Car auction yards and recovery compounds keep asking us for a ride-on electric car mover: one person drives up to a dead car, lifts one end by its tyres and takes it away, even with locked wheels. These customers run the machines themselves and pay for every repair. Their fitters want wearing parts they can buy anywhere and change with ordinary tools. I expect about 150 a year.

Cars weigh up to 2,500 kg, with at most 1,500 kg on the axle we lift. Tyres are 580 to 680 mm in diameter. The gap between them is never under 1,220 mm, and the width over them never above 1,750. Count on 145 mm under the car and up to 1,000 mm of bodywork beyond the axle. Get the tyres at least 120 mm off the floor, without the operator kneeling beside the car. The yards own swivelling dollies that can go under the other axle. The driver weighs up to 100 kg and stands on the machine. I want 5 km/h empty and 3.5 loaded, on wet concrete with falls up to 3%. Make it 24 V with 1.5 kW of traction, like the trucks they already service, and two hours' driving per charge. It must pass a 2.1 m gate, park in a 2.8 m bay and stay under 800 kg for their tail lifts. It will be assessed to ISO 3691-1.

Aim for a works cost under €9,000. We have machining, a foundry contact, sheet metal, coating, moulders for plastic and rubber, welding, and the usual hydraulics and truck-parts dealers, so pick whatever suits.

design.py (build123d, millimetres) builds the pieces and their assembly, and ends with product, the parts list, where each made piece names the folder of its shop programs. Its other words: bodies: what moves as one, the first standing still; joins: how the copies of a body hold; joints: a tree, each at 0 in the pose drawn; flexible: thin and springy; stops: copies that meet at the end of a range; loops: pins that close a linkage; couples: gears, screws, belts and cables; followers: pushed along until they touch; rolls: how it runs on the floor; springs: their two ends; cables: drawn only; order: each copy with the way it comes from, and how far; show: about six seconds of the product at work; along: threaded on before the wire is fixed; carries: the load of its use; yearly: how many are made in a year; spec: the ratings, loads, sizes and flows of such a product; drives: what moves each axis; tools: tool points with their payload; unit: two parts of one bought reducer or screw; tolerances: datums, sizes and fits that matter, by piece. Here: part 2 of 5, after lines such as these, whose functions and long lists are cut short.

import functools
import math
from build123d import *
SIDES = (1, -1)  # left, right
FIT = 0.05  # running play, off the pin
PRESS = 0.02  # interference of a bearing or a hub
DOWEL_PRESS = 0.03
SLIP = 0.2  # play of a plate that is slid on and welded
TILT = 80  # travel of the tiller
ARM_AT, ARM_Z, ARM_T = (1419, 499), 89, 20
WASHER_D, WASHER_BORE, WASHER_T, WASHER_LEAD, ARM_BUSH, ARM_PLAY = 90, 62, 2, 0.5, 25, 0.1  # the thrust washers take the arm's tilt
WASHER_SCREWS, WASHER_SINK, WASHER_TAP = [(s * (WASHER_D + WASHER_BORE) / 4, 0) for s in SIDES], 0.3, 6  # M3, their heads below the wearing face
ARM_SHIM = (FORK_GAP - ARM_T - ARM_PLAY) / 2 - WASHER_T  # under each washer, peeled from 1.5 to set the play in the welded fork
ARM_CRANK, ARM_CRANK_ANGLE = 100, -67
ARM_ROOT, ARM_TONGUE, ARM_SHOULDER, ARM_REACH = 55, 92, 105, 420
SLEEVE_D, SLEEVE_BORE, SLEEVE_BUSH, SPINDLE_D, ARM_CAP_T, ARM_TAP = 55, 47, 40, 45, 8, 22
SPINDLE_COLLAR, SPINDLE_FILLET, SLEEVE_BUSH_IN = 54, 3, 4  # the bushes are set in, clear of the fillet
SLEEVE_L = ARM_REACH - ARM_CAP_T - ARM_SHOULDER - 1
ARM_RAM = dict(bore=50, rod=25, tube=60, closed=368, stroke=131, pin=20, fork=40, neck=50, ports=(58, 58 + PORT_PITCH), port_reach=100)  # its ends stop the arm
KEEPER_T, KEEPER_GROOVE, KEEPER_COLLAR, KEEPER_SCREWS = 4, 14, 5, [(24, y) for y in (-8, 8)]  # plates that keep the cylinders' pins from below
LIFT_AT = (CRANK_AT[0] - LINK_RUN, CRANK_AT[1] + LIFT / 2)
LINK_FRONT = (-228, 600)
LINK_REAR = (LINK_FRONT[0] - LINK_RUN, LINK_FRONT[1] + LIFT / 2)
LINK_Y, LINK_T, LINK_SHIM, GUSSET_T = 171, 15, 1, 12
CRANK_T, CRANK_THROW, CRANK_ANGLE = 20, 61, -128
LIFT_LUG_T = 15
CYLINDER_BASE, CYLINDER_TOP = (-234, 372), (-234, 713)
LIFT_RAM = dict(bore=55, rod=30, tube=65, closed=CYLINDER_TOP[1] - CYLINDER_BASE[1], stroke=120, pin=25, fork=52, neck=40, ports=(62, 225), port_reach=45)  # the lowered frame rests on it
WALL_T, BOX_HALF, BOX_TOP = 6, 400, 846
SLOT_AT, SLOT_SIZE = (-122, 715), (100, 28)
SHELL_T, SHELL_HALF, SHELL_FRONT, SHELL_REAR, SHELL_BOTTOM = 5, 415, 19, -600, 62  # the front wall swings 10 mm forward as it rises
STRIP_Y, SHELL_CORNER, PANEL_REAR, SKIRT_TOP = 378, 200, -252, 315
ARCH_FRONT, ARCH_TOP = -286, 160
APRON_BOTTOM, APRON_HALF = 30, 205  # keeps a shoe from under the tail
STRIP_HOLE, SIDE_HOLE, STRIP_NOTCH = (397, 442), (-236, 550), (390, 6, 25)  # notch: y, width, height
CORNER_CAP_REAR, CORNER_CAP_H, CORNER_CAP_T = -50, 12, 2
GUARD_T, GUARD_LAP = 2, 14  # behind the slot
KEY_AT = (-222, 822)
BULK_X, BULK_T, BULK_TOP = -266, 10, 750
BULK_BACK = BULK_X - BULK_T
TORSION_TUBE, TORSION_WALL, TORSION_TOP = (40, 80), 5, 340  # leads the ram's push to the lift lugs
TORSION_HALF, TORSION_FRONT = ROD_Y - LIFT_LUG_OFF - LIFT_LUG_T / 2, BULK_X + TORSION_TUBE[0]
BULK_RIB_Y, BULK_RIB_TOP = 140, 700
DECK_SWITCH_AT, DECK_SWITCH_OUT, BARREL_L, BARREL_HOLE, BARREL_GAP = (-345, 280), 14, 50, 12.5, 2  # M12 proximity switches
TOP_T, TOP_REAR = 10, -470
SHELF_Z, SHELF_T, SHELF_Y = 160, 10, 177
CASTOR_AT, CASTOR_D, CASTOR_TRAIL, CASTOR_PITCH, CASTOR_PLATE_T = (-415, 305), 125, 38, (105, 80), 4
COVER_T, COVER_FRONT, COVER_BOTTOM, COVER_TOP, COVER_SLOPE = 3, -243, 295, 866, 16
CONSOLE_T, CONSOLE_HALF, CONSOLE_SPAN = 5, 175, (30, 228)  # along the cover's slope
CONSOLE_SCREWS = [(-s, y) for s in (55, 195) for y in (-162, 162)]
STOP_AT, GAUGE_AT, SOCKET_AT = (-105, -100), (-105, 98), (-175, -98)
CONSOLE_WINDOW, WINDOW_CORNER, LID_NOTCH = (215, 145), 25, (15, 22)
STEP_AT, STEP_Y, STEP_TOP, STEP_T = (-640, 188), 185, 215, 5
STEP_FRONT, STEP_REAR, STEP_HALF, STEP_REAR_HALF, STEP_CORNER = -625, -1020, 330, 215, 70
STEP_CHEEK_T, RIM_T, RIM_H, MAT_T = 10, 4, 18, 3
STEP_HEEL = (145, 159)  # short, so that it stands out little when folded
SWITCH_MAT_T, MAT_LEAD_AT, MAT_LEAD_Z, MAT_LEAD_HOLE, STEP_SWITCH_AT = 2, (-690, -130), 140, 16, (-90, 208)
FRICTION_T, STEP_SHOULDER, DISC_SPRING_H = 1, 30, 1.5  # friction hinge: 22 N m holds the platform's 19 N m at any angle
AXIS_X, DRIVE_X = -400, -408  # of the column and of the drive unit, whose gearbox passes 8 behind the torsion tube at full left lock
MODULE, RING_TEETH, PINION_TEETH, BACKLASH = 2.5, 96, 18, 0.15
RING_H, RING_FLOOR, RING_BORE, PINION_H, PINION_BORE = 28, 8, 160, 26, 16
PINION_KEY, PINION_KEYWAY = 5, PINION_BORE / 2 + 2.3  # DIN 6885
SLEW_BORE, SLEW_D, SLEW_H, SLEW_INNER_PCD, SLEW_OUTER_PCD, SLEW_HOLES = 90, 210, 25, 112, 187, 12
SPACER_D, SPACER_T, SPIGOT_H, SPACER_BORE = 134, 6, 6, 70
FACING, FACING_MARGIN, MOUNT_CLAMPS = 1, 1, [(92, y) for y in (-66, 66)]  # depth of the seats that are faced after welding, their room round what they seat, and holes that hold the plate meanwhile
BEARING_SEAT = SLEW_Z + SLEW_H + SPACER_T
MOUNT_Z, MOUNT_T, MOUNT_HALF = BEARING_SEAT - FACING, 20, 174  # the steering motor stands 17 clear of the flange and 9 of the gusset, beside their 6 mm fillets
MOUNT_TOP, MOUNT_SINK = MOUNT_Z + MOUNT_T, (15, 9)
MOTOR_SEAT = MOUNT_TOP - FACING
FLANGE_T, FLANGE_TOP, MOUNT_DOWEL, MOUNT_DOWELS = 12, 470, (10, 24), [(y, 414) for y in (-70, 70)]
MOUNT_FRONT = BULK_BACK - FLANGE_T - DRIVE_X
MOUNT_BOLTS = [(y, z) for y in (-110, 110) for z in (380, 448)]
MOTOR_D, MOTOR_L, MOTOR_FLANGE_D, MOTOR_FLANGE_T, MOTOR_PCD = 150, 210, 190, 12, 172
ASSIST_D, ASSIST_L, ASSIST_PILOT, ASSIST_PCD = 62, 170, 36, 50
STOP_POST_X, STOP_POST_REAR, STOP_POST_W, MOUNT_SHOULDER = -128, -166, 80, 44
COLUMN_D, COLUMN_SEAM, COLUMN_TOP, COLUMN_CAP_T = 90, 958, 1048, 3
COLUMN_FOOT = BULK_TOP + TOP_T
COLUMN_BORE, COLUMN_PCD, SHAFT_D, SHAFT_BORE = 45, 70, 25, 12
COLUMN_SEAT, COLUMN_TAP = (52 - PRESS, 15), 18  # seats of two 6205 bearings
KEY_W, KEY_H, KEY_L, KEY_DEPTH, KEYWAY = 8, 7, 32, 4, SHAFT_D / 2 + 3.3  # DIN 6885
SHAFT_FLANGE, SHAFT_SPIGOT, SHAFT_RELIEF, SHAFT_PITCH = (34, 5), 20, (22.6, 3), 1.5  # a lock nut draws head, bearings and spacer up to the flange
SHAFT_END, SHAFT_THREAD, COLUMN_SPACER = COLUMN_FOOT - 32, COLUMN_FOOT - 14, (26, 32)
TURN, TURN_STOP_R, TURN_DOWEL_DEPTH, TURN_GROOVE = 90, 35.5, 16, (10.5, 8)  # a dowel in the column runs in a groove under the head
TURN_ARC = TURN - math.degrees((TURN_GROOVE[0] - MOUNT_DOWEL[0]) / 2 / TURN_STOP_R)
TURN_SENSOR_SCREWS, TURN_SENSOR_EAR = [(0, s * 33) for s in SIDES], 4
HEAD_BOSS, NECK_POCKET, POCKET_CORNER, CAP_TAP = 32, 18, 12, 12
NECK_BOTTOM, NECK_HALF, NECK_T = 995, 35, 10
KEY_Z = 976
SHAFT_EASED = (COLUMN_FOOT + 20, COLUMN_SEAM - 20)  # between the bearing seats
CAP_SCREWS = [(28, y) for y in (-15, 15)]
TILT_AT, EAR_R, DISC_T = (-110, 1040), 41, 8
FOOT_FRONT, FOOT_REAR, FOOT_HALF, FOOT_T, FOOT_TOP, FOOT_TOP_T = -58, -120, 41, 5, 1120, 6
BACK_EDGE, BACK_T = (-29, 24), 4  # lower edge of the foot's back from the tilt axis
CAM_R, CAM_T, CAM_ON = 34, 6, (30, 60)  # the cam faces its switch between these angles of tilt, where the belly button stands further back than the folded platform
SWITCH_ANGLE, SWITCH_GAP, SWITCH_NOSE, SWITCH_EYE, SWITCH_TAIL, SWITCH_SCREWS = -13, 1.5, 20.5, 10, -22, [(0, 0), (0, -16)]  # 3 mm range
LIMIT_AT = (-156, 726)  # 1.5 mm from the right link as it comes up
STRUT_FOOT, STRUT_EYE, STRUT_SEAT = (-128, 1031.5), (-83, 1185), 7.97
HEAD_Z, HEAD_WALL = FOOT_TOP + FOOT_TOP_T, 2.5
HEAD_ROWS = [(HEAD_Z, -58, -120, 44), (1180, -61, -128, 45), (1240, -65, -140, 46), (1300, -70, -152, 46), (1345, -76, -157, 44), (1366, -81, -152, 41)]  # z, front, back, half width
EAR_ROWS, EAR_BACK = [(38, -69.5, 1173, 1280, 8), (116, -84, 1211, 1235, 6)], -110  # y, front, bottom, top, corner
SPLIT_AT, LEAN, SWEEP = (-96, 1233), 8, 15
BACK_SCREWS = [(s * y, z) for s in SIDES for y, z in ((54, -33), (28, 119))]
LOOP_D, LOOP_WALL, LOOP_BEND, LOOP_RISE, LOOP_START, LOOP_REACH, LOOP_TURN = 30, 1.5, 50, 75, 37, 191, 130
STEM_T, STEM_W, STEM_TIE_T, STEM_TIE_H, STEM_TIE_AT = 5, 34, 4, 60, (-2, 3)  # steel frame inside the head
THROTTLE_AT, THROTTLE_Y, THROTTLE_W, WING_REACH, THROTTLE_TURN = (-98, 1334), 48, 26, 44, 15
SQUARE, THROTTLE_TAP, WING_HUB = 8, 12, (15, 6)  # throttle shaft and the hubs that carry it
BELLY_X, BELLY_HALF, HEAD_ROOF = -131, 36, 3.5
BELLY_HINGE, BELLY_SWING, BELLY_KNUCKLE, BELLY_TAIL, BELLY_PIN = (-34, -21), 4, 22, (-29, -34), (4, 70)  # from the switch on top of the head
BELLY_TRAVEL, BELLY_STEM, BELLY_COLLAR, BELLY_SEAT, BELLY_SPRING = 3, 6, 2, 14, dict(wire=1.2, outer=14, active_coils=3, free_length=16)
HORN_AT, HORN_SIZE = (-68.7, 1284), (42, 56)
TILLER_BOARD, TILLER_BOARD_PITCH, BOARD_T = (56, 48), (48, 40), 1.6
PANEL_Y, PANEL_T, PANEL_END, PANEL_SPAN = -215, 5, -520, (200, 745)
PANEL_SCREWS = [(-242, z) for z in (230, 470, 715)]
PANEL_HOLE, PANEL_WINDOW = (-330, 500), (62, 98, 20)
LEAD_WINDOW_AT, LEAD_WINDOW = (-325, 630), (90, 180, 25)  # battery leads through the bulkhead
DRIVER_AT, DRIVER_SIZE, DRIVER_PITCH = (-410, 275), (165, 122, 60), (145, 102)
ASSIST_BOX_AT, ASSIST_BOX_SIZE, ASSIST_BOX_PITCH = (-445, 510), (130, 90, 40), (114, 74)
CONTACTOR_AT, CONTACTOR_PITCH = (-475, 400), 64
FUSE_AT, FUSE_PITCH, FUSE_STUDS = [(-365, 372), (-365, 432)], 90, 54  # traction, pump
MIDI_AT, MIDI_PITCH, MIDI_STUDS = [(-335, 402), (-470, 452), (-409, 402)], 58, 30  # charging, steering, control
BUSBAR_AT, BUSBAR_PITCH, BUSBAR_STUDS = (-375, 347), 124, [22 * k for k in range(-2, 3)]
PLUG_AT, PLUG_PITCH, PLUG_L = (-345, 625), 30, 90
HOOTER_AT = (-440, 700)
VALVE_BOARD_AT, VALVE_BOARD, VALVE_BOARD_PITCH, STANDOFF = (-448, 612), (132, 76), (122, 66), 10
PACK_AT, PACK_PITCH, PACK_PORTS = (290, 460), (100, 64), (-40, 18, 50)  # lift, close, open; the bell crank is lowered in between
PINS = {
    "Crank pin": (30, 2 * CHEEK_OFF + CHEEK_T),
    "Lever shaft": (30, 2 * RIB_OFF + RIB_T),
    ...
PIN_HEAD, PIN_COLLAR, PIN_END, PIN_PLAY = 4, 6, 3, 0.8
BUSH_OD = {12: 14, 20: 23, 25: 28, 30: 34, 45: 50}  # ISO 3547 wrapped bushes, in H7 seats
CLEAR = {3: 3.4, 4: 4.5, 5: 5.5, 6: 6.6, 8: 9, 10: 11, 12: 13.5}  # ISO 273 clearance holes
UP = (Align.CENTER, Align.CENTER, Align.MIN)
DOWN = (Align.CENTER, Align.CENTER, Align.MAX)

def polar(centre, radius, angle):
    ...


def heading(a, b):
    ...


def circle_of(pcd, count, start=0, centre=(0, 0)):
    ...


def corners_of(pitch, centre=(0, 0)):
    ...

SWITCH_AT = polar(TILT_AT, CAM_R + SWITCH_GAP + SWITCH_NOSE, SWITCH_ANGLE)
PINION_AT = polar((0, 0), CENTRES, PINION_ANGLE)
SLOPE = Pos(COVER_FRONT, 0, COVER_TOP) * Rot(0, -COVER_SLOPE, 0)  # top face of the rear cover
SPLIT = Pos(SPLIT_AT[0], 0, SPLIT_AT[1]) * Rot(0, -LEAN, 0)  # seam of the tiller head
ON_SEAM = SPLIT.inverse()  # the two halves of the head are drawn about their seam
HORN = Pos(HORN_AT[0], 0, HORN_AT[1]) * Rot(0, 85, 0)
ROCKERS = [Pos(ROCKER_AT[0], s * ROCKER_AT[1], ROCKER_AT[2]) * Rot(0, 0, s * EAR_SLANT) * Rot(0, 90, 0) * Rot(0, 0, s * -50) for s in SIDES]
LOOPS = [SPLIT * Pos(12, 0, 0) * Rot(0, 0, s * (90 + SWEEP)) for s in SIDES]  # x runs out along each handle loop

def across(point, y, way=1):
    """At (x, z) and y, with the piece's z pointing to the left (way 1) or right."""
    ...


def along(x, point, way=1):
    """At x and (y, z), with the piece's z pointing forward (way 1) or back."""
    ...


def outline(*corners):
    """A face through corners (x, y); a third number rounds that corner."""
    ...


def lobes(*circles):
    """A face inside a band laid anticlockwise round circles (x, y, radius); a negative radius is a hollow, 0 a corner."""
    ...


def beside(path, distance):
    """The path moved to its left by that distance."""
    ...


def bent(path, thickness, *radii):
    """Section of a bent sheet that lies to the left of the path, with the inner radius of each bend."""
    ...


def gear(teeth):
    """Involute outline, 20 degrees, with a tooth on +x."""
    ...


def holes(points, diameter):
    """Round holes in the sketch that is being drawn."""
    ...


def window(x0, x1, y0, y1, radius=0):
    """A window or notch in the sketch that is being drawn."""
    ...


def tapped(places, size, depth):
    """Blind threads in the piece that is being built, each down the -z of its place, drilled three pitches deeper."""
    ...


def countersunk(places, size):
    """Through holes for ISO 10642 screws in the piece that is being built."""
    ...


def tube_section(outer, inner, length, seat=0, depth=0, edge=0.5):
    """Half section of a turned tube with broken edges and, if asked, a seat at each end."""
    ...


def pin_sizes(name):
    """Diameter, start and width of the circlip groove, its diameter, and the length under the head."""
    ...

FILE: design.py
def headed_pin(name):
    """The head bears on z = 0 and the shank points to -z."""
    d, start, width, groove, length = pin_sizes(name)
    head = (PINS[name][0] + PIN_COLLAR) / 2
    with BuildPart() as pin:
        with BuildSketch(Plane.XZ):
            add(outline((0, -length), (d / 2 - 1, -length), (d / 2, 1 - length), (d / 2, 0), (head, 0), (head, PIN_HEAD - 0.5), (head - 0.5, PIN_HEAD), (0, PIN_HEAD)))
            window(groove / 2, d, -start - width, -start)
        revolve(axis=Axis.Z)
    return pin.part


def make_crank_pin():
    return headed_pin("Crank pin")


def make_lever_shaft():
    return headed_pin("Lever shaft")


def make_lift_pin():
    return headed_pin("Lift pin")


def make_clevis_pin():
    return headed_pin("Clevis pin")


def make_roller_axle():
    return headed_pin("Roller axle")


def make_link_pin():
    return headed_pin("Link pin")


def make_arm_pin():
    return headed_pin("Arm pin")


def make_ram_pin():
    """Goes up into a cylinder's fork, whose underside is z = 0; the keeper lies in its groove."""
    with BuildPart() as pin:
        with BuildSketch(Plane.XZ):
            r, low, top = (ARM_RAM["pin"] - FIT) / 2, -KEEPER_T - SLIP - KEEPER_COLLAR, ARM_RAM["fork"]
            add(outline((0, low), (r - 1, low), (r, low + 1), (r, top - 1), (r - 1, top), (0, top)))
            window(KEEPER_GROOVE / 2, 2 * r, -KEEPER_T - SLIP, 0)
        revolve(axis=Axis.Z)
    return pin.part


def make_pin_keeper():
    near, far, half = KEEPER_GROOVE / 2 + SLIP, KEEPER_SCREWS[0][0] + 10, KEEPER_SCREWS[1][1] + 9
    with BuildPart() as keeper:
        with BuildSketch():
            add(outline((near, -half, 2), (far, -half, 4), (far, half, 4), (near, half, 2)))
            holes(KEEPER_SCREWS, CLEAR[6])
        extrude(amount=-KEEPER_T)
    return keeper.part


def make_tiller_pin():
    return headed_pin("Tiller pin")


# ---------------------------------------------------------------- swing arms: about the pivot, the arm along +x


def make_arm_plate():
    crank = polar((0, 0), ARM_CRANK, ARM_CRANK_ANGLE)
    with BuildPart() as plate:
        with BuildSketch():
            add(lobes((0, 0, 47), (*crank, 24), (ARM_TONGUE - 6, -32, 6), (ARM_TONGUE - 6, 24, 6)))
            holes([(0, 0)], BUSH_OD[30])
            holes([crank], BUSH_OD[ARM_RAM["pin"]])
        extrude(amount=ARM_T / 2, both=True)
        tapped([Pos(*p, 0) * Rot(turn, 0, 0) * Pos(0, 0, ARM_T / 2) for p in WASHER_SCREWS for turn in (0, 180)], 3, WASHER_TAP)
    return plate.part


def make_arm_spindle():
    """Along z from the arm's pivot; its slotted root straddles the arm plate."""
    end, r, collar = ARM_REACH - ARM_CAP_T, (SPINDLE_D - FIT) / 2, SPINDLE_COLLAR / 2
    with BuildPart() as spindle:
        with BuildSketch(Plane.XZ):
            add(outline((0, ARM_ROOT), (collar - 3, ARM_ROOT), (collar, ARM_ROOT + 3), (collar, ARM_SHOULDER), (r, ARM_SHOULDER, SPINDLE_FILLET), (r, end - 1), (r - 1, end), (0, end)))
        revolve(axis=Axis.Z)
        with Locations((0, 0, ARM_TONGUE)):
            Box(ARM_T + SLIP, SLEEVE_D, ARM_TONGUE, align=DOWN, mode=Mode.SUBTRACT)
        tapped([(0, 0, end)], 10, ARM_TAP)
    return spindle.part


def make_arm_sleeve():
    with BuildPart() as sleeve:
        with BuildSketch(Plane.XZ):
            add(tube_section(SLEEVE_D, SLEEVE_BORE, SLEEVE_L, BUSH_OD[SPINDLE_D], SLEEVE_BUSH_IN + SLEEVE_BUSH))
        revolve(axis=Axis.Z)
    return sleeve.part


def make_arm_cap():
    with BuildPart() as cap:
        Cylinder(SLEEVE_D / 2, ARM_CAP_T, align=UP)
        chamfer(cap.edges().group_by(Axis.Z)[-1], 2)
        countersunk([(0, 0, ARM_CAP_T)], 10)
    return cap.part


def make_arm_shim():
    """Centred on the end of the arm's bush, under the thrust washer."""
    with BuildPart() as shim:
        with BuildSketch():
            Circle(WASHER_D / 2)
            holes([(0, 0)], BUSH_OD[30] + SLIP)
            holes(WASHER_SCREWS, CLEAR[3])
        extrude(amount=ARM_SHIM)
    return shim.part


def make_thrust_washer():
    """Screwed to the arm over its shim; its bevel leads into the fork."""
    with BuildPart() as washer:
        Cylinder(WASHER_D / 2, WASHER_T, align=UP)
        chamfer(washer.edges().group_by(Axis.Z)[-1], WASHER_LEAD)
        Hole(WASHER_BORE / 2)
        countersunk([(*p, WASHER_T) for p in WASHER_SCREWS], 3)
    return washer.part


# ---------------------------------------------------------------- chassis


@functools.cache
def shell_half():
    """Left half of the yellow shell: front strip, side, rolled corner and half of the tail."""
    corner = (SHELL_REAR + SHELL_CORNER, SHELL_HALF - SHELL_CORNER)
    with BuildPart() as shell:
        with BuildSketch(Plane.XY.offset(SHELL_BOTTOM)):
            add(bent([(SHELL_FRONT, STRIP_Y), (SHELL_FRONT, SHELL_HALF), (SHELL_REAR, SHELL_HALF), (SHELL_REAR, 0)], SHELL_T, 7, SHELL_CORNER - SHELL_T))
        extrude(amount=BOX_TOP - SHELL_BOTTOM)
        with BuildSketch(Plane.XZ):  # opening for the rear cover, front of the castor arch
            add(outline((PANEL_REAR + 40, BOX_TOP + 20), (PANEL_REAR + 40, BOX_TOP), (PANEL_REAR, BOX_TOP, 15), (PANEL_REAR, SKIRT_TOP, 50), (SHELL_REAR - 10, SKIRT_TOP), (SHELL_REAR - 10, BOX_TOP + 20)))
            add(outline((ARCH_FRONT + 20, 40), (ARCH_FRONT + 20, SHELL_BOTTOM), (ARCH_FRONT - 6, SHELL_BOTTOM, 20), (ARCH_FRONT - 46, ARCH_TOP, 45), (corner[0] - 20, ARCH_TOP), (corner[0] - 20, 40)))
        extrude(amount=-SHELL_HALF - 1, mode=Mode.SUBTRACT)
        for reach in (0.8, 1.1):  # the arch runs on round the corner, cut square to the sheet
            with BuildSketch(Plane(Pos(*polar(corner, reach * SHELL_CORNER, 110), 0) * Rot(0, 0, 20) * Rot(90, 0, 0))):
                add(scale(outline((70, 40), (70, ARCH_TOP), (-12, ARCH_TOP, 40), (-62, 40)), (reach, 1, 1), mode=Mode.PRIVATE, about=(0, 0, 0)))
        loft(ruled=True, mode=Mode.SUBTRACT)
        with BuildSketch(Plane.YZ.offset(SHELL_REAR)):  # toe apron
            add(outline((0, SHELL_BOTTOM), (0, APRON_BOTTOM), (APRON_HALF - 15, APRON_BOTTOM, 15), (APRON_HALF, SHELL_BOTTOM)))
        extrude(amount=SHELL_T)
        with Locations((SHELL_FRONT, STRIP_NOTCH[0], SHELL_BOTTOM)):
            Box(4 * SHELL_T, *STRIP_NOTCH[1:], align=UP, mode=Mode.SUBTRACT)
        with Locations((SHELL_REAR, STEP_Y, (SHELF_Z + SHELF_T + STEP_TOP) / 2)):  # the platform's lug comes through
            Box(20, LINK_T + 2 * SLIP, STEP_TOP - SHELF_Z - SHELF_T + 2 * SLIP, mode=Mode.SUBTRACT)
    return shell.part


def make_left_shell():
    with BuildPart() as shell:
        add(shell_half())
        with BuildSketch(Plane.XZ):
            with Locations(SLOT_AT):
                SlotOverall(*SLOT_SIZE)
            with Locations(SIDE_HOLE):
                Circle(4)
            with Locations(KEY_AT):
                Circle(22.3 / 2)  # IEC 60947-5-1 panel hole
        extrude(amount=-SHELL_HALF - 1, mode=Mode.SUBTRACT)
    return shell.part


def make_right_shell():
    with BuildPart() as shell:
        add(mirror(shell_half(), Plane.XZ, mode=Mode.PRIVATE))
        with Locations(along(SHELL_FRONT, (-STRIP_HOLE[0] + 5, STRIP_HOLE[1]))):
            Hole(4, SHELL_T + 1)
        for at, d in ((STEP_SWITCH_AT, BARREL_HOLE), ((MAT_LEAD_AT[1], MAT_LEAD_Z), MAT_LEAD_HOLE)):
            with Locations(along(SHELL_REAR, at, -1)):
                Hole(d / 2, SHELL_T + 1)
    return shell.part


def make_corner_cap():
    with BuildPart() as cap:
        with BuildSketch(Plane.XY.offset(BOX_TOP)):
            add(bent([(SHELL_FRONT, -STRIP_Y), (SHELL_FRONT, -SHELL_HALF), (CORNER_CAP_REAR, -SHELL_HALF)], CORNER_CAP_T, 7 + SHELL_T))
        extrude(amount=-CORNER_CAP_H)
    return cap.part


def make_slot_guard():
    """Backs the slot in the left side, so that no finger reaches the rising battery box."""
    with BuildPart() as guard:
        with BuildSketch():
            SlotOverall(*[size + 2 * GUARD_LAP for size in SLOT_SIZE])
        extrude(amount=GUARD_T)
    return guard.part


def make_bulkhead():
    inside = SHELL_HALF - SHELL_T
    half = [(150, 335, 30), (150, 90, 10), (inside, 90), (inside, COVER_BOTTOM - 10), (inside - 14, COVER_BOTTOM - 10), (inside - 14, BULK_TOP, 10)]
    with BuildPart() as bulkhead:
        with BuildSketch(Plane.YZ.offset(BULK_X)):
            add(outline(*half, *[(-c[0], *c[1:]) for c in half[::-1]]))
            window(-115, 115, 500, 715, 30)
            window(-24, 24, CYLINDER_BASE[1] + 34, 540, 20)  # room for the lift cylinder
            window(-370, -280, 375, 500, 25)
            with Locations(LEAD_WINDOW_AT):
                RectangleRounded(*LEAD_WINDOW, mode=Mode.SUBTRACT)
            window(230, 370, 540, 715, 25)
            window(PACK_AT[0] + PACK_PORTS[0] - 14, PACK_AT[0] + PACK_PORTS[-1] + 14, PACK_AT[1] - 14, PACK_AT[1] + 14, 10)
            for s in SIDES:
                window(s * (LINK_Y + GUSSET_T / 2), s * (LINK_Y + 28), 578, 735, 4)
            holes(MOUNT_BOLTS, CLEAR[12])
            holes(corners_of(PACK_PITCH, PACK_AT), CLEAR[8])
            holes(PANEL_SCREWS, CLEAR[5])
            holes([(LIMIT_AT[0] - y, LIMIT_AT[1]) for _, y in SWITCH_SCREWS], CLEAR[3])
            holes(MOUNT_DOWELS, MOUNT_DOWEL[0] + 0.5)
            holes([DECK_SWITCH_AT], BARREL_HOLE)
        extrude(amount=-BULK_T)
    return bulkhead.part


def make_lift_lug():
    with BuildPart() as lug:
        with BuildSketch(Plane.XZ):
            add(lobes((BULK_X, TORSION_TOP + 6, 0), (BULK_X, LIFT_AT[1] - 42, 0), (*LIFT_AT, 28), (TORSION_FRONT + 6, TORSION_TOP + 6, 0)))
            holes([LIFT_AT], PINS["Lift pin"][0])
        extrude(amount=LIFT_LUG_T / 2, both=True)
    return lug.part


def make_torsion_tube():
    """Spans the wheel opening between the inner lift lugs."""
    with BuildPart() as tube:
        with BuildSketch(Plane.XZ):
            RectangleRounded(*TORSION_TUBE, 2 * TORSION_WALL)
            RectangleRounded(*[size - 2 * TORSION_WALL for size in TORSION_TUBE], TORSION_WALL, mode=Mode.SUBTRACT)
        extrude(amount=TORSION_HALF, both=True)
        with Locations(Pos(0, 0, -TORSION_TUBE[1] / 2) * Rot(180, 0, 0)):  # vent for welding
            Hole(2, TORSION_WALL + 1)
    return tube.part


def make_bulkhead_rib():
    """Stands on the torsion tube, opposite the drive unit's flange."""
    with BuildPart() as rib:
        with BuildSketch(Plane.XZ):
            add(outline((BULK_X, TORSION_TOP), (TORSION_FRONT, TORSION_TOP), (TORSION_FRONT, FLANGE_TOP + 30), (BULK_X + 20, LINK_FRONT[1] - 10), (BULK_X + 12, BULK_RIB_TOP), (BULK_X, BULK_RIB_TOP)))
        extrude(amount=BULK_T / 2, both=True)
    return rib.part


def make_cylinder_lug():
    """Saddles the torsion tube."""
    toe = TORSION_TOP - TORSION_TUBE[1] + 2 * TORSION_WALL
    with BuildPart() as lug:
        with BuildSketch(Plane.XZ):
            add(lobes((BULK_X, CYLINDER_BASE[1] + 28, 0), (BULK_X, TORSION_TOP, 0), (TORSION_FRONT, TORSION_TOP, 0), (TORSION_FRONT, toe, 0), (TORSION_FRONT + 12, toe, 0), (CYLINDER_BASE[0] + 2, CYLINDER_BASE[1], 27)))
            holes([CYLINDER_BASE], BUSH_OD[LIFT_RAM["pin"]])
        extrude(amount=CRANK_T / 2, both=True)
    return lug.part


def make_top_gusset():
    with BuildPart() as gusset:
        with BuildSketch(Plane.XZ):
            add(lobes((BULK_BACK, 585, 0), (BULK_BACK, BULK_TOP, 0), (TOP_REAR + 10, BULK_TOP, 0), (*LINK_REAR, 32)))
            holes([LINK_REAR], PINS["Link pin"][0])
        extrude(amount=GUSSET_T / 2, both=True)
    return gusset.part


def make_top_plate():
    half = LINK_Y + GUSSET_T / 2
    with BuildPart() as plate:
        with BuildSketch(Plane.XY.offset(BULK_TOP)):
            add(outline((BULK_X, -half), (BULK_X, half), (TOP_REAR, half, 8), (TOP_REAR, -half, 8)))
            holes([(AXIS_X, 0)], COLUMN_BORE)
            holes(circle_of(COLUMN_PCD, 4, 45, (AXIS_X, 0)), CLEAR[8])
            holes([(AXIS_X + x, y) for x, y in TURN_SENSOR_SCREWS], 5)
            for s in SIDES:
                window(-375, -300, s * 65, s * 135, 15)
        extrude(amount=TOP_T)
    return plate.part


def make_side_stay():
    inside = SHELL_HALF - SHELL_T
    with BuildPart() as stay:
        with BuildSketch():
            add(outline((BULK_X, 372), (BULK_X, inside - 14), (COVER_FRONT + 5, inside - 14), (COVER_FRONT + 5, inside), (-204, inside), (-204, inside - 14), (-240, 372)))
        extrude(amount=3, both=True)
    return stay.part


def make_castor_shelf():
    inside, rear = SHELL_HALF - SHELL_T, SHELL_REAR + SHELL_T
    with BuildPart() as shelf:
        with BuildSketch():
            add(outline((BULK_BACK, SHELF_Y), (BULK_BACK, inside), (rear, inside, SHELL_CORNER - SHELL_T + 0.3), (rear, SHELF_Y)))
            holes(corners_of(CASTOR_PITCH, CASTOR_AT), 8)
        extrude(amount=SHELF_T / 2, both=True)
    return shelf.part


def make_console():
    """Carries the stop button, the battery gauge and the charging socket under the window of the rear cover."""
    front, rear = ((SLOPE * Pos(-s, 0, -COVER_T)).position for s in CONSOLE_SPAN)
    face = SLOPE * Pos(0, 0, -COVER_T)
    with BuildPart() as console:
        with BuildSketch(Plane.XZ):
            add(bent([(front.X, COLUMN_FOOT), (front.X, front.Z), (rear.X, rear.Z), (rear.X, COLUMN_FOOT)], CONSOLE_T, 5, 5))
        extrude(amount=CONSOLE_HALF, both=True)
        with BuildSketch(Plane(face)):
            with Locations(((AXIS_X - face.position.X) / math.cos(math.radians(COVER_SLOPE)), 0)):
                Circle(COLUMN_D / 2 + 3.5)
            with Locations(STOP_AT):
                Circle(22.3 / 2)  # IEC 60947-5-1 panel hole
            with Locations(GAUGE_AT):
                Circle(26)  # 52 mm gauge
            with Locations(SOCKET_AT):
                Circle(30.5 / 2)  # IEC 60947-5-1 panel hole
            with Locations(*CONSOLE_SCREWS):
                Circle(2.5)
        extrude(amount=-CONSOLE_T, mode=Mode.SUBTRACT)
    return console.part


def cover_body(inset, past=0):
    """The rear cover's skin, moved in by inset and carried past its front and bottom edges."""
    side, rear = SHELL_HALF - SHELL_T - 1 - inset, SHELL_REAR + SHELL_T + 1 + inset
    front, draft = COVER_FRONT + past, math.tan(math.radians(1.5))
    with BuildPart() as body:
        for z, taper in ((COVER_BOTTOM - 60, 0), (380, 0), (520, 2), (680, 12), (COVER_TOP + 30, 34)):
            wide = lambda x: side - draft * (COVER_FRONT - x) - taper * (COVER_FRONT - x) / 900
            radius = SHELL_CORNER - SHELL_T - inset + taper / 2
            with BuildSketch(Plane.XY.offset(z)):
                add(outline((front, -wide(front)), (front, wide(front)), (rear + taper, wide(rear), radius), (rear + taper, -wide(rear), radius)))
        loft()
        split(bisect_by=Plane(SLOPE).offset(-inset), keep=Keep.BOTTOM)
        top = body.faces().sort_by(Axis.Z)[-1]
        fillet([e for e in top.edges() if e.center().X < front - 1], 22 - inset)
        split(bisect_by=Plane.XY.offset(COVER_BOTTOM - past), keep=Keep.TOP)
    return body.part


def make_rear_cover():
    with BuildPart() as cover:
        add(cover_body(0))
        add(cover_body(COVER_T, 5), mode=Mode.SUBTRACT)
        with BuildSketch(Plane(SLOPE)):  # window for the column and the console
            RectangleRounded(2 * CONSOLE_WINDOW[0], 2 * CONSOLE_WINDOW[1], WINDOW_CORNER)
            with Locations(*CONSOLE_SCREWS):
                Circle(3.5)
        extrude(amount=10, both=True, mode=Mode.SUBTRACT)
        with Locations(SLOPE * Pos(-LID_NOTCH[0], 0, -LID_NOTCH[1])):  # room for the lid's rear edge
            Box(50, 2 * SHELL_HALF, 50, align=(Align.MIN, Align.CENTER, Align.MIN), mode=Mode.SUBTRACT)
    return cover.part


PANEL_TAPS = [
    *corners_of(DRIVER_PITCH, DRIVER_AT),
    *corners_of(ASSIST_BOX_PITCH, ASSIST_BOX_AT),
    *[(CONTACTOR_AT[0], CONTACTOR_AT[1] + s * CONTACTOR_PITCH / 2) for s in SIDES],
    *[(x + s * FUSE_PITCH / 2, z) for x, z in FUSE_AT for s in SIDES],
    *[(x + s * MIDI_PITCH / 2, z) for x, z in MIDI_AT for s in SIDES],
    *[(BUSBAR_AT[0] + s * BUSBAR_PITCH / 2, BUSBAR_AT[1]) for s in SIDES],
    *[(PLUG_AT[0] + s * PLUG_PITCH / 2, PLUG_AT[1]) for s in SIDES],
    *[(HOOTER_AT[0] + s * 44, HOOTER_AT[1]) for s in SIDES],
]


def make_control_panel():
    """Carries the power electrics and spreads the controllers' heat."""
    with BuildPart() as panel:
        with BuildSketch(Plane.XY.offset(PANEL_SPAN[0])):
            add(bent([(BULK_BACK, PANEL_Y - 55), (BULK_BACK, PANEL_Y), (PANEL_END, PANEL_Y)], PANEL_T, 8))
        extrude(amount=PANEL_SPAN[1] - PANEL_SPAN[0])
        with BuildSketch(Plane.XZ.offset(-PANEL_Y)):
            with Locations(*PANEL_TAPS):
                Circle(2.5)
            with Locations(*corners_of(VALVE_BOARD_PITCH, VALVE_BOARD_AT)):
                Circle(1.5)
            with Locations(PANEL_HOLE):
                RectangleRounded(*PANEL_WINDOW)
        extrude(amount=PANEL_T, mode=Mode.SUBTRACT)
        with Locations(*[along(BULK_BACK, p) for p in PANEL_SCREWS]):
            Hole(2.5, PANEL_T)
    return panel.part


def bare_board(size, pitch):
    with BuildPart() as board:
        with BuildSketch():
            RectangleRounded(*size, 2)
            holes(corners_of(pitch), 3.2)
        extrude(amount=BOARD_T)
    return board.part


def make_valve_board():
    return bare_board(VALVE_BOARD, VALVE_BOARD_PITCH)


def make_tiller_board():
    return bare_board(TILLER_BOARD, TILLER_BOARD_PITCH)


# ---------------------------------------------------------------- rider's platform


def step_edge(inset=0):
    return beside([(STEP_FRONT, STEP_HALF), (STEP_REAR, STEP_REAR_HALF), (STEP_REAR, -STEP_REAR_HALF), (STEP_FRONT, -STEP_HALF)], inset)


def make_step_lug():
    shelf, radius = SHELF_Z + SHELF_T, STEP_TOP - STEP_AT[1]
    with BuildPart() as lug:
        with BuildSketch(Plane.XZ):
            add(lobes((SHELL_REAR, 125, 0), (SHELL_REAR, shelf, 0), (SHELL_REAR + 75, shelf, 0), (SHELL_REAR + 75, shelf + 12, 0), (SHELL_REAR + 25, STEP_TOP, 0), (*STEP_AT, radius)))
            holes([STEP_AT], BUSH_OD[20])
        extrude(amount=LINK_T / 2, both=True)
    return lug.part


def make_step_tread():
    a, b, c, d = step_edge()
    with BuildPart() as tread:
        with BuildSketch(Plane.XY.offset(STEP_TOP)):
            add(outline((*a, 3), (*b, STEP_CORNER), (*c, STEP_CORNER), (*d, 3)))
            holes([MAT_LEAD_AT], MAT_LEAD_HOLE)
            for s in SIDES:  # the ends of these notches stop it upright
                window(STEP_AT[0] - (STEP_TOP - STEP_AT[1]), SHELL_REAR, s * STEP_Y - 8.5, s * STEP_Y + 8.5)
        extrude(amount=-STEP_T)
    return tread.part


def make_step_rim():
    with BuildPart() as rim:
        with BuildSketch(Plane.XY.offset(STEP_TOP - STEP_T)):
            add(bent(step_edge(1), RIM_T, STEP_CORNER - RIM_T - 1, STEP_CORNER - RIM_T - 1))
        extrude(amount=-RIM_H)
    return rim.part


def make_step_cheek():
    """Its heel bears on the tail of the shell."""
    under = STEP_TOP - STEP_T
    with BuildPart() as cheek:
        with BuildSketch(Plane.XZ):
            add(outline(*[(SHELL_REAR, z, 2) for z in STEP_HEEL], (STEP_FRONT + 6, under, 6), (STEP_REAR + 60, under), (STEP_REAR + 60, under - 14), (STEP_AT[0] - 70, 165, 60), (STEP_AT[0], STEP_HEEL[0], 30)))
            holes([STEP_AT], PINS["Link pin"][0])
        extrude(amount=STEP_CHEEK_T / 2, both=True)
    return cheek.part


def make_friction_washer():
    with BuildPart() as washer:
        with BuildSketch():
            Circle(18.5)
            holes([(0, 0)], PINS["Link pin"][0] + 0.5)
        extrude(amount=FRICTION_T)
    return washer.part


def mat_outline():
    a, b, c, d = step_edge(6)
    with BuildSketch() as sketch:
        add(outline(a, (*b, STEP_CORNER - 6), (*c, STEP_CORNER - 6), d))
        window(STEP_AT[0] - 32, SHELL_REAR, -STEP_HALF, STEP_HALF)
    return sketch.sketch


def make_step_mat():
    with BuildPart() as mat:
        extrude(mat_outline(), amount=MAT_T)
    return mat.part


def make_rider_switch():
    """Switching mat under the rubber; its lead leaves by a sleeve through the tread."""
    with BuildPart() as mat:
        extrude(mat_outline(), amount=SWITCH_MAT_T)
        with Locations(MAT_LEAD_AT):
            Cylinder(MAT_LEAD_HOLE / 2 - 1, STEP_T + 2, align=DOWN)
    return mat.part

# ---------------------------------------------------------------- drive unit: about the steering axis


def mount_blank():
    """The mount plate before its seats are faced."""
    with BuildPart() as plate:
        with BuildSketch(Plane.XY.offset(MOUNT_Z)):
            add(lobes((MOUNT_FRONT, -MOUNT_HALF, 0), (MOUNT_FRONT, MOUNT_HALF, 0), (MOUNT_SHOULDER, MOUNT_HALF, 0), (MOUNT_SHOULDER - 10, 112, -10), (0, 0, 102), (MOUNT_SHOULDER - 10, -112, -10), (MOUNT_SHOULDER, -MOUNT_HALF, 0)))
            holes([(0, 0)], SLEW_BORE)
            holes([PINION_AT], ASSIST_PILOT)
            holes(circle_of(ASSIST_PCD, 4, 45, PINION_AT), CLEAR[5])
            holes(circle_of(MOTOR_PCD, 4, 45), 8)
            holes(circle_of(SLEW_INNER_PCD, SLEW_HOLES), CLEAR[8])
            holes(MOUNT_CLAMPS, CLEAR[6])
        extrude(amount=MOUNT_T)
    return plate.part


def make_mount_plate():
    """The steering bearing and both motors sit on seats that are faced after welding."""
    with BuildPart() as plate:
        add(mount_blank())
        for at, d, align in (((0, 0, BEARING_SEAT), SPACER_D, DOWN), ((0, 0, MOTOR_SEAT), MOTOR_FLANGE_D, UP), ((*PINION_AT, MOTOR_SEAT), ASSIST_D, UP)):
            with Locations(at):
                Cylinder(d / 2 + FACING_MARGIN, FACING, align=align, mode=Mode.SUBTRACT)
        with Locations(*[(*p, MOTOR_SEAT) for p in circle_of(SLEW_INNER_PCD, SLEW_HOLES)]):
            Hole(MOUNT_SINK[0] / 2, MOUNT_SINK[1])
    return plate.part


def make_mount_flange():
    with BuildPart() as flange:
        with BuildSketch(Plane.YZ.offset(MOUNT_FRONT)):
            add(outline((-MOUNT_HALF, MOUNT_Z), (MOUNT_HALF, MOUNT_Z), (MOUNT_HALF, FLANGE_TOP, 8), (-MOUNT_HALF, FLANGE_TOP, 8)))
            holes(MOUNT_BOLTS, 12)
            holes(MOUNT_DOWELS, MOUNT_DOWEL[0] - DOWEL_PRESS)
        extrude(amount=FLANGE_T)
    return flange.part


def make_mount_gusset():
    with BuildPart() as gusset:
        with BuildSketch(Plane.XZ):
            add(outline((MOUNT_FRONT, MOUNT_TOP), (MOUNT_FRONT, FLANGE_TOP - 12), (MOUNT_FRONT - 12, FLANGE_TOP - 12), (MOUNT_FRONT - 60, MOUNT_TOP + 12), (MOUNT_FRONT - 60, MOUNT_TOP)))
        extrude(amount=4, both=True)
    return gusset.part


def make_bearing_spacer():
    """Its two spigots centre the steering bearing on the mount."""
    spigot, low, high = (SLEW_BORE - FIT) / 2, -SPIGOT_H, SPACER_T + SPIGOT_H
    with BuildPart() as spacer:
        with BuildSketch(Plane.XZ):
            add(outline((SPACER_BORE / 2, low), (spigot - 0.5, low), (spigot, low + 0.5), (spigot, 0), (SPACER_D / 2, 0), (SPACER_D / 2, SPACER_T), (spigot, SPACER_T), (spigot, high - 0.5), (spigot - 0.5, high), (SPACER_BORE / 2, high)))
        revolve(axis=Axis.Z)
        with PolarLocations(SLEW_INNER_PCD / 2, SLEW_HOLES):
            Hole(CLEAR[8] / 2)
    return spacer.part


def make_steering_gear():
    with BuildPart() as ring:
        with BuildSketch():
            add(gear(RING_TEETH))
            holes([(0, 0)], RING_BORE)
            holes(circle_of(SLEW_OUTER_PCD, SLEW_HOLES), CLEAR[8])
        extrude(amount=RING_H)
        with Locations((0, 0, RING_FLOOR)):  # seat of the steering bearing, H7
            Cylinder(SLEW_D / 2, RING_H, align=UP, mode=Mode.SUBTRACT)
    return ring.part


def make_steering_pinion():
    with BuildPart() as pinion:
        with BuildSketch():
            add(gear(PINION_TEETH))
            holes([(0, 0)], PINION_BORE)
            window(0, PINION_KEYWAY, -PINION_KEY / 2, PINION_KEY / 2)
        extrude(amount=PINION_H)
    return pinion.part


# ---------------------------------------------------------------- column and tiller: about the column's axis


def make_column():
    with BuildPart() as column:
        with BuildSketch(Plane.XZ):
            add(tube_section(COLUMN_D, COLUMN_BORE, COLUMN_SEAM - COLUMN_FOOT, *COLUMN_SEAT))
        revolve(axis=Axis.Z)
        tapped([Pos(*p, 0) * Rot(180, 0, 0) for p in circle_of(COLUMN_PCD, 4, 45)], 8, COLUMN_TAP)
        with Locations((TURN_STOP_R, 0, COLUMN_SEAM - COLUMN_FOOT)):  # stop dowel
            Hole((MOUNT_DOWEL[0] - DOWEL_PRESS) / 2, TURN_DOWEL_DEPTH + 1)
    return column.part


def make_column_spacer():
    with BuildPart() as spacer:
        Cylinder(COLUMN_SPACER[1] / 2, COLUMN_SEAM - COLUMN_FOOT - 2 * COLUMN_SEAT[1], align=UP)
        Hole(COLUMN_SPACER[0] / 2)
    return spacer.part


def make_steering_shaft():
    """Hollow for the tiller's harness. From below: the sensor's spigot, the lock nut's thread, two bearing seats, the head's seat and the flange."""
    with BuildPart() as shaft:
        with BuildSketch(Plane.XZ):
            with Locations((0, SHAFT_END)):
                add(tube_section(SHAFT_FLANGE[0], SHAFT_BORE, NECK_BOTTOM + SHAFT_FLANGE[1] - SHAFT_END))
            for d, top in ((SHAFT_D + PRESS, NECK_BOTTOM), (SHAFT_D, COLUMN_SEAM), (SHAFT_SPIGOT, SHAFT_THREAD)):
                window(d / 2, SHAFT_D, SHAFT_END, top)
            window((SHAFT_D - FIT) / 2, SHAFT_D, *SHAFT_EASED)
            window(SHAFT_RELIEF[0] / 2, SHAFT_D, COLUMN_FOOT - 1, COLUMN_FOOT - 1 + SHAFT_RELIEF[1])
        revolve(axis=Axis.Z)
        for d, z in ((SHAFT_SPIGOT, SHAFT_END), (SHAFT_D, SHAFT_THREAD)):
            chamfer([e for e in shaft.edges().filter_by(GeomType.CIRCLE) if math.dist((2 * e.radius, e.arc_center.Z), (d, z)) < 0.01], 1)
        with BuildSketch(Plane.YZ.offset(SHAFT_D / 2 - KEY_DEPTH)):
            with Locations((0, KEY_Z)):
                SlotOverall(KEY_L, KEY_W, rotation=90)
        extrude(amount=5, mode=Mode.SUBTRACT)
    return shaft.part


def make_column_head():
    r, low = COLUMN_D / 2, COLUMN_SEAM + 2
    with BuildPart() as head:
        with BuildSketch(Plane.XZ):  # the boss underneath bears on the bearing's inner ring
            add(outline((SHAFT_D / 2, COLUMN_SEAM), (HEAD_BOSS / 2, COLUMN_SEAM), (HEAD_BOSS / 2, low), (r - 1, low), (r, low + 1), (r, COLUMN_TOP), (SHAFT_D / 2, COLUMN_TOP)))
        revolve(axis=Axis.Z)
        with BuildSketch(Plane.XY.offset(NECK_BOTTOM)):  # takes the neck plates and the harness
            add(outline((-60, -NECK_HALF), (NECK_POCKET, -NECK_HALF, POCKET_CORNER), (NECK_POCKET, NECK_HALF, POCKET_CORNER), (-60, NECK_HALF)))
        extrude(amount=COLUMN_TOP - NECK_BOTTOM, mode=Mode.SUBTRACT)
        with Locations((0, 0, COLUMN_SEAM)):
            Box(KEYWAY, KEY_W, NECK_BOTTOM - COLUMN_SEAM, align=(Align.MIN, Align.CENTER, Align.MIN), mode=Mode.SUBTRACT)
        tapped([(*p, COLUMN_TOP) for p in CAP_SCREWS], 5, CAP_TAP)
        with BuildSketch(Plane.XY.offset(low)):  # its ends stop the tiller
            SlotArc(Edge.make_three_point_arc(*[polar((0, 0), TURN_STOP_R, k * TURN_ARC) for k in (-1, 0, 1)]), TURN_GROOVE[0])
        extrude(amount=TURN_GROOVE[1], mode=Mode.SUBTRACT)
    return head.part


def turned_about(point, centre, angle):
    return polar(centre, math.dist(point, centre), heading(centre, point) + angle)


BACK_LOW = (TILT_AT[0] + BACK_EDGE[0], TILT_AT[1] + BACK_EDGE[1])
BACK_ANGLE = heading(BACK_LOW, (FOOT_REAR, FOOT_TOP))


def make_neck_plate():
    """Carries the tilt pin; the horn behind it stops the tiller at its lowest."""
    stop = [turned_about(polar(BACK_LOW, run, BACK_ANGLE), TILT_AT, TILT) for run in (-5, 9)]
    with BuildPart() as plate:
        with BuildSketch(Plane.XZ):
            add(outline((0, NECK_BOTTOM), (0, COLUMN_TOP), (TILT_AT[0], COLUMN_TOP), *stop, (*polar(stop[1], 7, BACK_ANGLE + TILT + 90), 3), (TILT_AT[0] - 30, NECK_BOTTOM, 8)))
            with Locations(TILT_AT):
                Circle(28)
            holes([TILT_AT], BUSH_OD[12])
            holes([STRUT_FOOT], STRUT_SEAT)
            holes([polar(SWITCH_AT, -y, SWITCH_ANGLE) for _, y in SWITCH_SCREWS], CLEAR[3])
        extrude(amount=NECK_T / 2, both=True)
    return plate.part


def make_column_cap():
    with BuildPart() as cap:
        with BuildSketch(Plane.XY.offset(COLUMN_TOP)):
            Circle(COLUMN_D / 2)
            Rectangle(-FOOT_FRONT - 2, 2 * NECK_HALF, align=(Align.MAX, Align.CENTER))
            holes(CAP_SCREWS, CLEAR[5])
        extrude(amount=COLUMN_CAP_T)
    return cap.part


def make_tiller_foot():
    with BuildPart() as foot:
        with BuildSketch(Plane.XY.offset(TILT_AT[1] - 50)):
            add(bent([(-170, -FOOT_HALF), (FOOT_FRONT, -FOOT_HALF), (FOOT_FRONT, FOOT_HALF), (-170, FOOT_HALF)], FOOT_T, 5, 5))
        extrude(amount=150)
        with BuildSketch(Plane.XZ):
            add(lobes((FOOT_FRONT + 5, COLUMN_TOP, 0), (FOOT_FRONT + 5, FOOT_TOP, 0), (FOOT_REAR, FOOT_TOP, 0), (TILT_AT[0], TILT_AT[1], EAR_R - 3), (FOOT_FRONT - 13, COLUMN_TOP, 0)))
            holes([TILT_AT], PINS["Tiller pin"][0])
            holes([STRUT_FOOT], 9)  # way in for the gas spring's dowel
        extrude(amount=FOOT_HALF + 1, both=True, mode=Mode.INTERSECT)
    return foot.part


def make_tiller_disc():
    with BuildPart() as disc:
        Cylinder(EAR_R, DISC_T, align=UP)
        Hole(PINS["Tiller pin"][0] / 2)
    return disc.part


def make_foot_back():
    with BuildPart() as back:
        with BuildSketch(Plane.YZ):
            Rectangle(2 * (FOOT_HALF - FOOT_T), round(math.dist(BACK_LOW, (FOOT_REAR, FOOT_TOP)) - 1), align=(Align.CENTER, Align.MIN))
        extrude(amount=BACK_T)
    return back.part


def make_tiller_cam():
    """Lets the truck drive while its lobe faces the switch; upright and fully down it brakes."""
    wall, (first, last) = FOOT_FRONT - FOOT_T, (SWITCH_ANGLE - tilt for tilt in CAM_ON)
    with BuildPart() as cam:
        with BuildSketch(Plane.XZ):
            with Locations(TILT_AT):
                Circle(CAM_R)
            add(outline(TILT_AT, polar(TILT_AT, 2 * CAM_R, last), polar(TILT_AT, 2 * CAM_R, first)), mode=Mode.INTERSECT)
            add(lobes((*TILT_AT, 12), (TILT_AT[0] + 24, TILT_AT[1] + 9, -5), (wall, TILT_AT[1] + 14, 0), (wall, TILT_AT[1] + 44, 0)))
            holes([TILT_AT], PINS["Tiller pin"][0] + 1)
        extrude(amount=CAM_T / 2, both=True)
    return cam.part


def make_foot_top():
    with BuildPart() as top:
        with BuildSketch(Plane.XY.offset(FOOT_TOP)):
            add(outline((FOOT_FRONT, -FOOT_HALF, 10), (FOOT_FRONT, FOOT_HALF, 10), (FOOT_REAR, FOOT_HALF, 4), (FOOT_REAR, -FOOT_HALF, 4)))
            add(outline((-86, -11, 3), (-86, -3), (-70, -3, 3), (-70, 19, 3), (-116, 19, 3), (-116, -11, 3)), mode=Mode.SUBTRACT)  # gas spring and harness
        extrude(amount=FOOT_TOP_T)
    return top.part


def make_strut_lug():
    with BuildPart() as lug:
        with BuildSketch(Plane.XZ):
            add(lobes((-82, HEAD_Z, 0), (-68, HEAD_Z, 0), (*STRUT_EYE, 11), (-82, HEAD_Z + 30, 0)))
            holes([STRUT_EYE], 6)
        extrude(amount=4, both=True)
    return lug.part


def make_stem_cheek():
    """Stands on the foot, square to a handle loop, which is welded to it; in the loop's y and z."""
    floor = lambda y: (HEAD_Z - (LOOPS[0] * Pos(LOOP_START, y, 0)).position.Z) / math.cos(math.radians(LEAN))
    with BuildPart() as cheek:
        with BuildSketch(Plane.YZ):
            add(lobes((-11, floor(-11), 0), (19, floor(19), 0), (0, LOOP_RISE, STEM_W / 2), (0, -LOOP_RISE, STEM_W / 2)))
            holes([(0, s * LOOP_RISE) for s in SIDES], 6)  # vents for welding
            holes([(-3, -49)], 17)  # way for a driver to the gas spring's screw
        extrude(amount=STEM_T / 2, both=True)
    return cheek.part


BOARD_PLACE = SPLIT * Pos(STEM_TIE_AT[0] - STANDOFF, 0, STEM_TIE_AT[1]) * Rot(0, -90, 0)
SENSOR_PLACE = Pos(THROTTLE_AT[0], 0, THROTTLE_AT[1])


def make_stem_tie():
    """Joins the cheeks and carries the tiller board."""
    inside = (ON_SEAM * LOOPS[0] * Pos(LOOP_START - STEM_T, 0, 0)).position
    with BuildPart() as tie:
        with BuildSketch():
            Rectangle(STEM_TIE_H, 2 * (inside.Y - (inside.X - STEM_TIE_AT[0]) * math.tan(math.radians(SWEEP))))
            holes(corners_of(TILLER_BOARD_PITCH), 3)
        extrude(amount=-STEM_TIE_T)
    return tie.part


def head_body(inset):
    """The tiller head's skin with its two ears, moved in by inset."""
    with BuildPart() as body:
        for z, front, back, half in HEAD_ROWS:
            with BuildSketch(Plane.XY.offset(z)):
                with Locations(((front + back) / 2, 0)):
                    RectangleRounded(front - back - 2 * inset, 2 * (half - inset), 12 - inset)
        loft()
        if inset:
            split(bisect_by=Plane.XY.offset(HEAD_ROWS[-1][0] - HEAD_ROOF), keep=Keep.BOTTOM)
        else:
            fillet(body.edges().group_by(Axis.Z)[-1], 4)
        wall = 1.15 * inset
        for s in SIDES:
            for (y, front, low, high, radius), end in zip(EAR_ROWS, (inset, -inset)):
                with BuildSketch(Plane.XZ.offset(-s * (y + end))):
                    add(outline(*[(x, z, radius - inset) for x, z in ((front - wall - end / 4, low + wall + end / 2), (front - wall - end / 4, high - wall - end / 2), (EAR_BACK + inset, high - wall - end / 2), (EAR_BACK + inset, low + wall + end / 2))]))
            loft(ruled=True)
    return body.part


def head_shell(fittings, keep):
    """The front (Keep.TOP) or the back of the head, with these bosses inside it; the two close round the handle loops."""
    with BuildPart() as room:
        add(head_body(HEAD_WALL))
        add(fittings, mode=Mode.SUBTRACT)
    with BuildPart() as shell:
        add(head_body(0))
        with Locations(SENSOR_PLACE * Rot(90, 0, 0)):  # the throttle wings run against these bosses
            Cylinder(10.5, 2 * THROTTLE_Y - 1)
        add(room.part, mode=Mode.SUBTRACT)
        with Locations(*[loop * along(LOOP_START, (0, s * LOOP_RISE)) for loop in LOOPS for s in SIDES]):
            Cylinder(LOOP_D / 2 + 0.2, 30, align=UP, mode=Mode.SUBTRACT)
        split(bisect_by=Plane(SPLIT * along(0, (0, 0))), keep=keep)
    return shell.part


def make_head_housing():
    with BuildPart() as fittings:
        with Locations(*[SPLIT * along(-1, p) for p in BACK_SCREWS]):
            Cylinder(4.5, 50, align=UP)
        with Locations(SENSOR_PLACE * Pos(13, 0, 0)):
            Box(20, 46, 10, align=(Align.MIN, Align.CENTER, Align.CENTER))
        with Locations(HORN):
            Box(HORN_SIZE[0] + 6, HORN_SIZE[1] + 6, 7, align=DOWN)
    with BuildPart() as housing:
        add(ON_SEAM * head_shell(fittings.part, Keep.TOP))
        with Locations(*[along(0, p) for p in BACK_SCREWS]):
            Cylinder(1.35, 16, align=UP, mode=Mode.SUBTRACT)
        with Locations(*[ON_SEAM * SENSOR_PLACE * along(13, (s * 18, 0)) for s in SIDES]):
            Cylinder(1.1, 8, align=UP, mode=Mode.SUBTRACT)
        with Locations(ON_SEAM * SENSOR_PLACE * Rot(90, 0, 0)):
            Cylinder(WING_HUB[0] / 2 + 0.3, 120, mode=Mode.SUBTRACT)
        with Locations(ON_SEAM * HORN):
            Box(HORN_SIZE[0] + 0.6, HORN_SIZE[1] + 0.6, 6, mode=Mode.SUBTRACT)
            Box(20.3, 30.3, 20, mode=Mode.SUBTRACT)
        with Locations(*[ON_SEAM * rocker for rocker in ROCKERS]):
            Box(32.3, 13.3, 20, mode=Mode.SUBTRACT)
        with Locations(*[ON_SEAM * rocker * Pos(0, 0, -HEAD_WALL) for rocker in ROCKERS]):  # seats of the catches
            Box(10, 16, 5, align=DOWN, mode=Mode.SUBTRACT)
    return housing.part


def make_head_back():
    with BuildPart() as fittings:
        with Locations(*[SPLIT * along(1, p, -1) for p in BACK_SCREWS]):
            Cylinder(6, 60, align=UP)
    with BuildPart() as knuckle:  # hinge of the belly button, and the ledge that its tails rest on
        wall = BELLY_TAIL[0] + 5
        with BuildSketch(Plane.XZ):
            add(lobes((*BELLY_HINGE, 5), (wall, BELLY_TAIL[1], 0), (wall, BELLY_HINGE[1] + 6, 0)))
            holes([BELLY_HINGE], BELLY_PIN[0])
        extrude(amount=BELLY_KNUCKLE, both=True)
        with Locations((BELLY_TAIL[0], 0, BELLY_TAIL[1])):
            Box(5, 2 * (BELLY_HALF - 5), 6, align=(Align.MIN, Align.CENTER, Align.MIN))
    with BuildPart() as back:
        add(ON_SEAM * head_shell(fittings.part, Keep.BOTTOM))
        add(ON_SEAM * Pos(BELLY_X, 0, HEAD_ROWS[-1][0]) * knuckle.part)
        with Locations(*[along(-4, p, -1) for p in BACK_SCREWS]):
            Cylinder(2, 5, align=DOWN, mode=Mode.SUBTRACT)
            Cylinder(3.8, 60, align=UP, mode=Mode.SUBTRACT)
        with Locations(ON_SEAM * Pos(BELLY_X, 0, HEAD_ROWS[-1][0])):
            Cylinder(8.2, 14, mode=Mode.SUBTRACT)
    return back.part


def loop_path():
    """Centre line of a handle loop in x and z: its four corners, from the upper end."""
    knee = LOOP_REACH - LOOP_BEND + LOOP_BEND * math.tan(math.radians(LOOP_TURN / 2))
    return [(LOOP_START, LOOP_RISE), (knee, LOOP_RISE), (knee + 2 * LOOP_RISE / math.tan(math.radians(LOOP_TURN)), -LOOP_RISE), (LOOP_START, -LOOP_RISE)]


def make_handle_loop():
    with BuildPart() as loop:
        with BuildLine(Plane.XZ):
            FilletPolyline(*loop_path(), radius=LOOP_BEND)
        with BuildSketch(Plane.YZ.offset(LOOP_START)):
            with Locations((0, LOOP_RISE)):
                Circle(LOOP_D / 2)
                Circle(LOOP_D / 2 - LOOP_WALL, mode=Mode.SUBTRACT)
        sweep()
    return loop.part


@functools.cache
def make_left_throttle():
    """About the throttle shaft, from its inner face: a wing before the handle and a paddle above it."""
    with BuildPart() as wing:
        with BuildSketch(Plane.XZ):
            add(lobes((2, 2, 15), (-44, 5, 6), (-12, -32, -19), (24, -40, 8)))
        extrude(amount=-WING_REACH)
        with BuildSketch(Plane.YZ):
            add(outline((0, -50), (14, -50), (THROTTLE_W + 2, -14, 20), (WING_REACH, 6, 5), (WING_REACH - 4, 20), (0, 20)))
        extrude(amount=60, both=True, mode=Mode.INTERSECT)
        with BuildSketch(Plane.XZ):  # room for the handle
            add(lobes(*[(*polar((0, 0), 31, angle), 18.5) for angle in (-143, -94)]))
        extrude(amount=-WING_REACH, mode=Mode.SUBTRACT)
        with Locations(across((0, 0), 0)):
            Cylinder(WING_HUB[0] / 2, WING_HUB[1], align=DOWN)
        Box(SQUARE + 0.2, 2 * WING_REACH, SQUARE + 0.2, mode=Mode.SUBTRACT)
        with Locations(across((0, 0), THROTTLE_W)):
            Cylinder(6.5, WING_REACH, align=UP, mode=Mode.SUBTRACT)
    return wing.part


def make_right_throttle():
    return mirror(make_left_throttle(), Plane.XZ)


def make_throttle_shaft():
    half = THROTTLE_Y + THROTTLE_W
    with BuildPart() as shaft:
        Box(SQUARE, 2 * half, SQUARE)
        tapped([across((0, 0), s * half, s) for s in SIDES], 4, THROTTLE_TAP)
    return shaft.part


def make_belly_button():
    """A flap about the top of the head. Its hinge lies low behind, so that a push from above or from behind lays it on the head and presses the switch."""
    front, rear = (turned_about((x, 0), BELLY_HINGE, BELLY_SWING) for x in (49, -26))
    outer = BELLY_TAIL[0] - 10
    with BuildPart() as button:
        with BuildSketch(Plane.XZ):
            add(outline(front, (46, 14, 4), (10, 24, 70), (-28, 12, 20), (outer, -16, 10), (outer, BELLY_TAIL[1], 3), BELLY_TAIL, (BELLY_TAIL[0], -16, 10), (*rear, 5)))
        extrude(amount=BELLY_HALF, both=True)
        fillet(button.edges().filter_by(lambda e: abs(abs(e.center().Y) - BELLY_HALF) < 0.01), 1.5)
        Cylinder(13, 7, align=UP, mode=Mode.SUBTRACT)
        Cylinder(BELLY_SPRING["outer"] / 2 + 0.5, BELLY_SEAT, align=UP, mode=Mode.SUBTRACT)
        with Locations((BELLY_HINGE[0], 0, BELLY_HINGE[1] + 8)):
            Box(20, 2 * BELLY_KNUCKLE + 0.8, 30, align=DOWN, mode=Mode.SUBTRACT)
        with Locations(across(BELLY_HINGE, 0)):
            Hole(BELLY_PIN[0] / 2 + 0.15)
    return button.part


def make_belly_spring():
    with BuildPart() as spring:
        Cylinder(BELLY_SPRING["outer"] / 2, BELLY_SEAT - BELLY_COLLAR, align=UP)
        Hole(BELLY_SPRING["outer"] / 2 - BELLY_SPRING["wire"])
    return spring.part


# ---------------------------------------------------------------- standard parts


def make_cap_screw(d, length):
    head, key = {3: (5.5, 2.5), 4: (7, 3), 5: (8.5, 4), 6: (10, 5), 8: (13, 6), 10: (16, 8)}[d]
    with BuildPart() as screw:
        Cylinder(d / 2, length, align=DOWN)
        Cylinder(head / 2, d, align=UP)
        with BuildSketch(Plane.XY.offset(d)):
            RegularPolygon(key / 2, 6, major_radius=False)
        extrude(amount=-0.55 * d, mode=Mode.SUBTRACT)
    return screw.part


def make_button_screw(d, length):
    head, high, key = {3: (5.7, 1.65, 2), 4: (7.6, 2.2, 2.5), 5: (9.5, 2.75, 3), 6: (10.5, 3.3, 4)}[d]
    with BuildPart() as screw:
        with BuildSketch(Plane.XZ):
            add(outline((0, -length), (d / 2, -length), (d / 2, 0), (head / 2, 0), (head / 2, high, 0.8 * high), (0, high)))
        revolve(axis=Axis.Z)
        with BuildSketch(Plane.XY.offset(high)):
            RegularPolygon(key / 2, 6, major_radius=False)
        extrude(amount=-0.6 * high, mode=Mode.SUBTRACT)
    return screw.part


def make_countersunk_screw(d, length):
    with BuildPart() as screw:
        Cylinder(d / 2, length, align=DOWN)
        Cone(d / 2, 1.12 * d, 0.62 * d, align=DOWN)
        with BuildSketch():
            RegularPolygon(0.32 * d, 6, major_radius=False)
        extrude(amount=-0.4 * d, mode=Mode.SUBTRACT)
    return screw.part


def make_tapping_screw(d, length):
    with BuildPart() as screw:
        with BuildSketch(Plane.XZ):
            add(outline((0, -length), (0.1 * d, -length), (d / 2, 0.8 * d - length), (d / 2, 0), (0.95 * d, 0), (0.95 * d, 0.8 * d, 0.4 * d), (0, 0.8 * d)))
        revolve(axis=Axis.Z)
    return screw.part


def make_hex_bolt(d, length):
    flats, high = {8: (13, 5.3), 12: (18, 7.5)}[d]
    with BuildPart() as bolt:
        Cylinder(d / 2, length, align=DOWN)
        with BuildSketch():
            RegularPolygon(flats / 2, 6, major_radius=False)
        extrude(amount=high)
    return bolt.part


def make_nut(d, flats, high):
    with BuildPart() as nut:
        with BuildSketch():
            RegularPolygon(flats / 2, 6, major_radius=False)
            holes([(0, 0)], d)
        extrude(amount=high)
    return nut.part


def make_stud(d, length):
    with BuildPart() as stud:
        Cylinder(d / 2, length, align=DOWN)
    return stud.part


def make_dowel(d, length):
    with BuildPart() as dowel:
        Cylinder(d / 2, length, align=UP)
        chamfer(dowel.edges().filter_by(GeomType.CIRCLE), 0.1 * d)
    return dowel.part
